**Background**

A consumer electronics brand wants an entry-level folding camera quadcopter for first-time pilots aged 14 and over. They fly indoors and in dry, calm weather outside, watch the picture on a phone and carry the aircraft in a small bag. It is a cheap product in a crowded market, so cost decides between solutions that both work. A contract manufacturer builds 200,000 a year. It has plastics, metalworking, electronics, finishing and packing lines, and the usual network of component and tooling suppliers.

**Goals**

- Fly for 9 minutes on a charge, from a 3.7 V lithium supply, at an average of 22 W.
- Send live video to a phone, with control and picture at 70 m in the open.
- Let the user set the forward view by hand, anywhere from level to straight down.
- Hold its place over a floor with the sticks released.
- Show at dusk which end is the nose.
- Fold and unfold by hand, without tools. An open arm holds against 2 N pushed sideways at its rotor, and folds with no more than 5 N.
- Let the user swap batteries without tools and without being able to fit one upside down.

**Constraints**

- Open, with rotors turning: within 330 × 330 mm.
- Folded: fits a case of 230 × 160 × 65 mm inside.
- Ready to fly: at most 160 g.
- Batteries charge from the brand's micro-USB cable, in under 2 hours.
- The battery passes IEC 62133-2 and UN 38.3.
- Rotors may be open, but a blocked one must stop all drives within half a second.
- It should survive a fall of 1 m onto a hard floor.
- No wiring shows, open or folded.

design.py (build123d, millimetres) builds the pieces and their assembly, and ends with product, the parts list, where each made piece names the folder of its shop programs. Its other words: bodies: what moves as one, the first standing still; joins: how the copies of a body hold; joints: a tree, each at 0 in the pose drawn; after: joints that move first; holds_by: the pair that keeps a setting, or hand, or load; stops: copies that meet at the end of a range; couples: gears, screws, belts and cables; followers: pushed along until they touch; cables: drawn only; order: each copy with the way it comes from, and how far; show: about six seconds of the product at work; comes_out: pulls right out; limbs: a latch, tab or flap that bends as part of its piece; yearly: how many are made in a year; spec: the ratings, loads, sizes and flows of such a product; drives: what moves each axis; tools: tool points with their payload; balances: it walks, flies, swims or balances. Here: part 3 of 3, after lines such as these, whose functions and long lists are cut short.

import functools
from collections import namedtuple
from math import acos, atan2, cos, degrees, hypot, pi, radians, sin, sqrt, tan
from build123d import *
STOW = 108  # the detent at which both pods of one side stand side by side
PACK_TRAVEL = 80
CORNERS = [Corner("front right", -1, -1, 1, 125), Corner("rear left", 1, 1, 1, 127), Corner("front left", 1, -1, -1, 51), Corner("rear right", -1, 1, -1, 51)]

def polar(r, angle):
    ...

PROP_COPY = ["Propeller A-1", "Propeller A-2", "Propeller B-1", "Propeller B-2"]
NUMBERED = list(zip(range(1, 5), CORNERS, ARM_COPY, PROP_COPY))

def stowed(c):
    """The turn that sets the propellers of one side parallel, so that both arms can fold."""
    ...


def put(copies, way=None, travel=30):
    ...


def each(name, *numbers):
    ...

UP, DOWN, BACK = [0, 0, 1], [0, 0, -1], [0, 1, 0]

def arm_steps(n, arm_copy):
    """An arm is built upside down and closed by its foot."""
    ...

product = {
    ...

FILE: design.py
    # Leads are soldered and laid as their pieces go in: each arm's before its foot, sideways through the gap in its root, and its plug through the deck as the main body closes
    "order": [
        put("Belly cover-1"), put(["Belly camera-1", "Antenna-1"], UP, 18), put("Video module-1", UP, 12),
        {"group": "camera", "steps": [put("Camera front-1"), put(["Camera module-1", "Camera glass-1"], BACK, 14), put("Camera back-1", BACK, 10),
                                      put(each("Small screw", 9, 10), BACK, 12), put("O-ring-1", [1, 0, 0], 5), put("O-ring-2", [-1, 0, 0], 5)]},
        put("@camera", UP, 22),
        *[step for n, _, arm_copy, _ in NUMBERED for step in (*arm_steps(n, arm_copy), put(f"@arm {n}", UP, 34))],
        put("Main body-1", UP, 32), put(each("Pivot screw"), UP, 14),
        {"group": "flight board", "steps": [put("Flight board-1"), put(["Power switch-1", "Switch plunger-1"], UP, 6), put([*each("Arm socket"), "Video socket-1", "Nose socket-1"], UP, 8),
                                            put("Contact block-1", DOWN, 6), put("Barometer foam-1", UP, 6), put("Barometer cover-1", UP, 6)]},
        put("@flight board", UP, 24), put(each("Small screw", 5, 6, 7, 8), UP, 12),
        *[{"put": [f"Arm plug-{n}"], "path": [[c.sx * 5, 0, 0], [0, 0, 10]]} for n, c, _, _ in NUMBERED],
        {"put": ["Video plug-1", "Nose plug-1"], "path": [[0, -4, 0], [0, 0, 10]]},
        put(["Nose lens-1", "Nose board-1"], UP, 12), put("Canopy-1", UP, 25), put(each("Case screw"), DOWN, 30),
        put(PROP_COPY, UP, 16), *[put(f"Propeller screw-{n}", [*polar(1, c.blade_angle + 90), 0], 8) for n, c, _, _ in NUMBERED], put(each("Cap"), UP, 8),
        {"group": "battery board", "steps": [put("Battery board-1"), put("Pack receptacle-1", UP, 6)]},
        {"group": "battery", "steps": [put("Battery tray-1"), put("Cell pad-1", UP, 10), put("Cell-1", UP, 10), put("Thermistor-1", UP, 6), put("@battery board", UP, 10), put("Battery lid-1", UP, 12)]},
        put("@battery", BACK, PACK_TRAVEL + 4),
    ],
    "show": [
        {"move": {f"{c.name} rotor": stowed(c) for c in CORNERS}, "seconds": 0.4},
        {"move": {**{f"{c.name} elbow": STOW for c in CORNERS}, **{f"{c.name} rotor": stowed(c) + STOW for c in CORNERS}}, "seconds": 1.1},
        {"move": {**{f"{c.name} elbow": 0 for c in CORNERS}, **{f"{c.name} rotor": stowed(c) for c in CORNERS}}, "seconds": 1.1},
        {"move": {"camera tilt": 70}, "light": True, "seconds": 0.6},
        {"move": {**{f"{c.name} rotor": 1440 for c in CORNERS}, "camera tilt": 0}, "seconds": 3, "steady": True},
    ],
    "spec": {"grams": 126, "volts": 3.7, "watts": 22, "run_hours": 0.15},
}
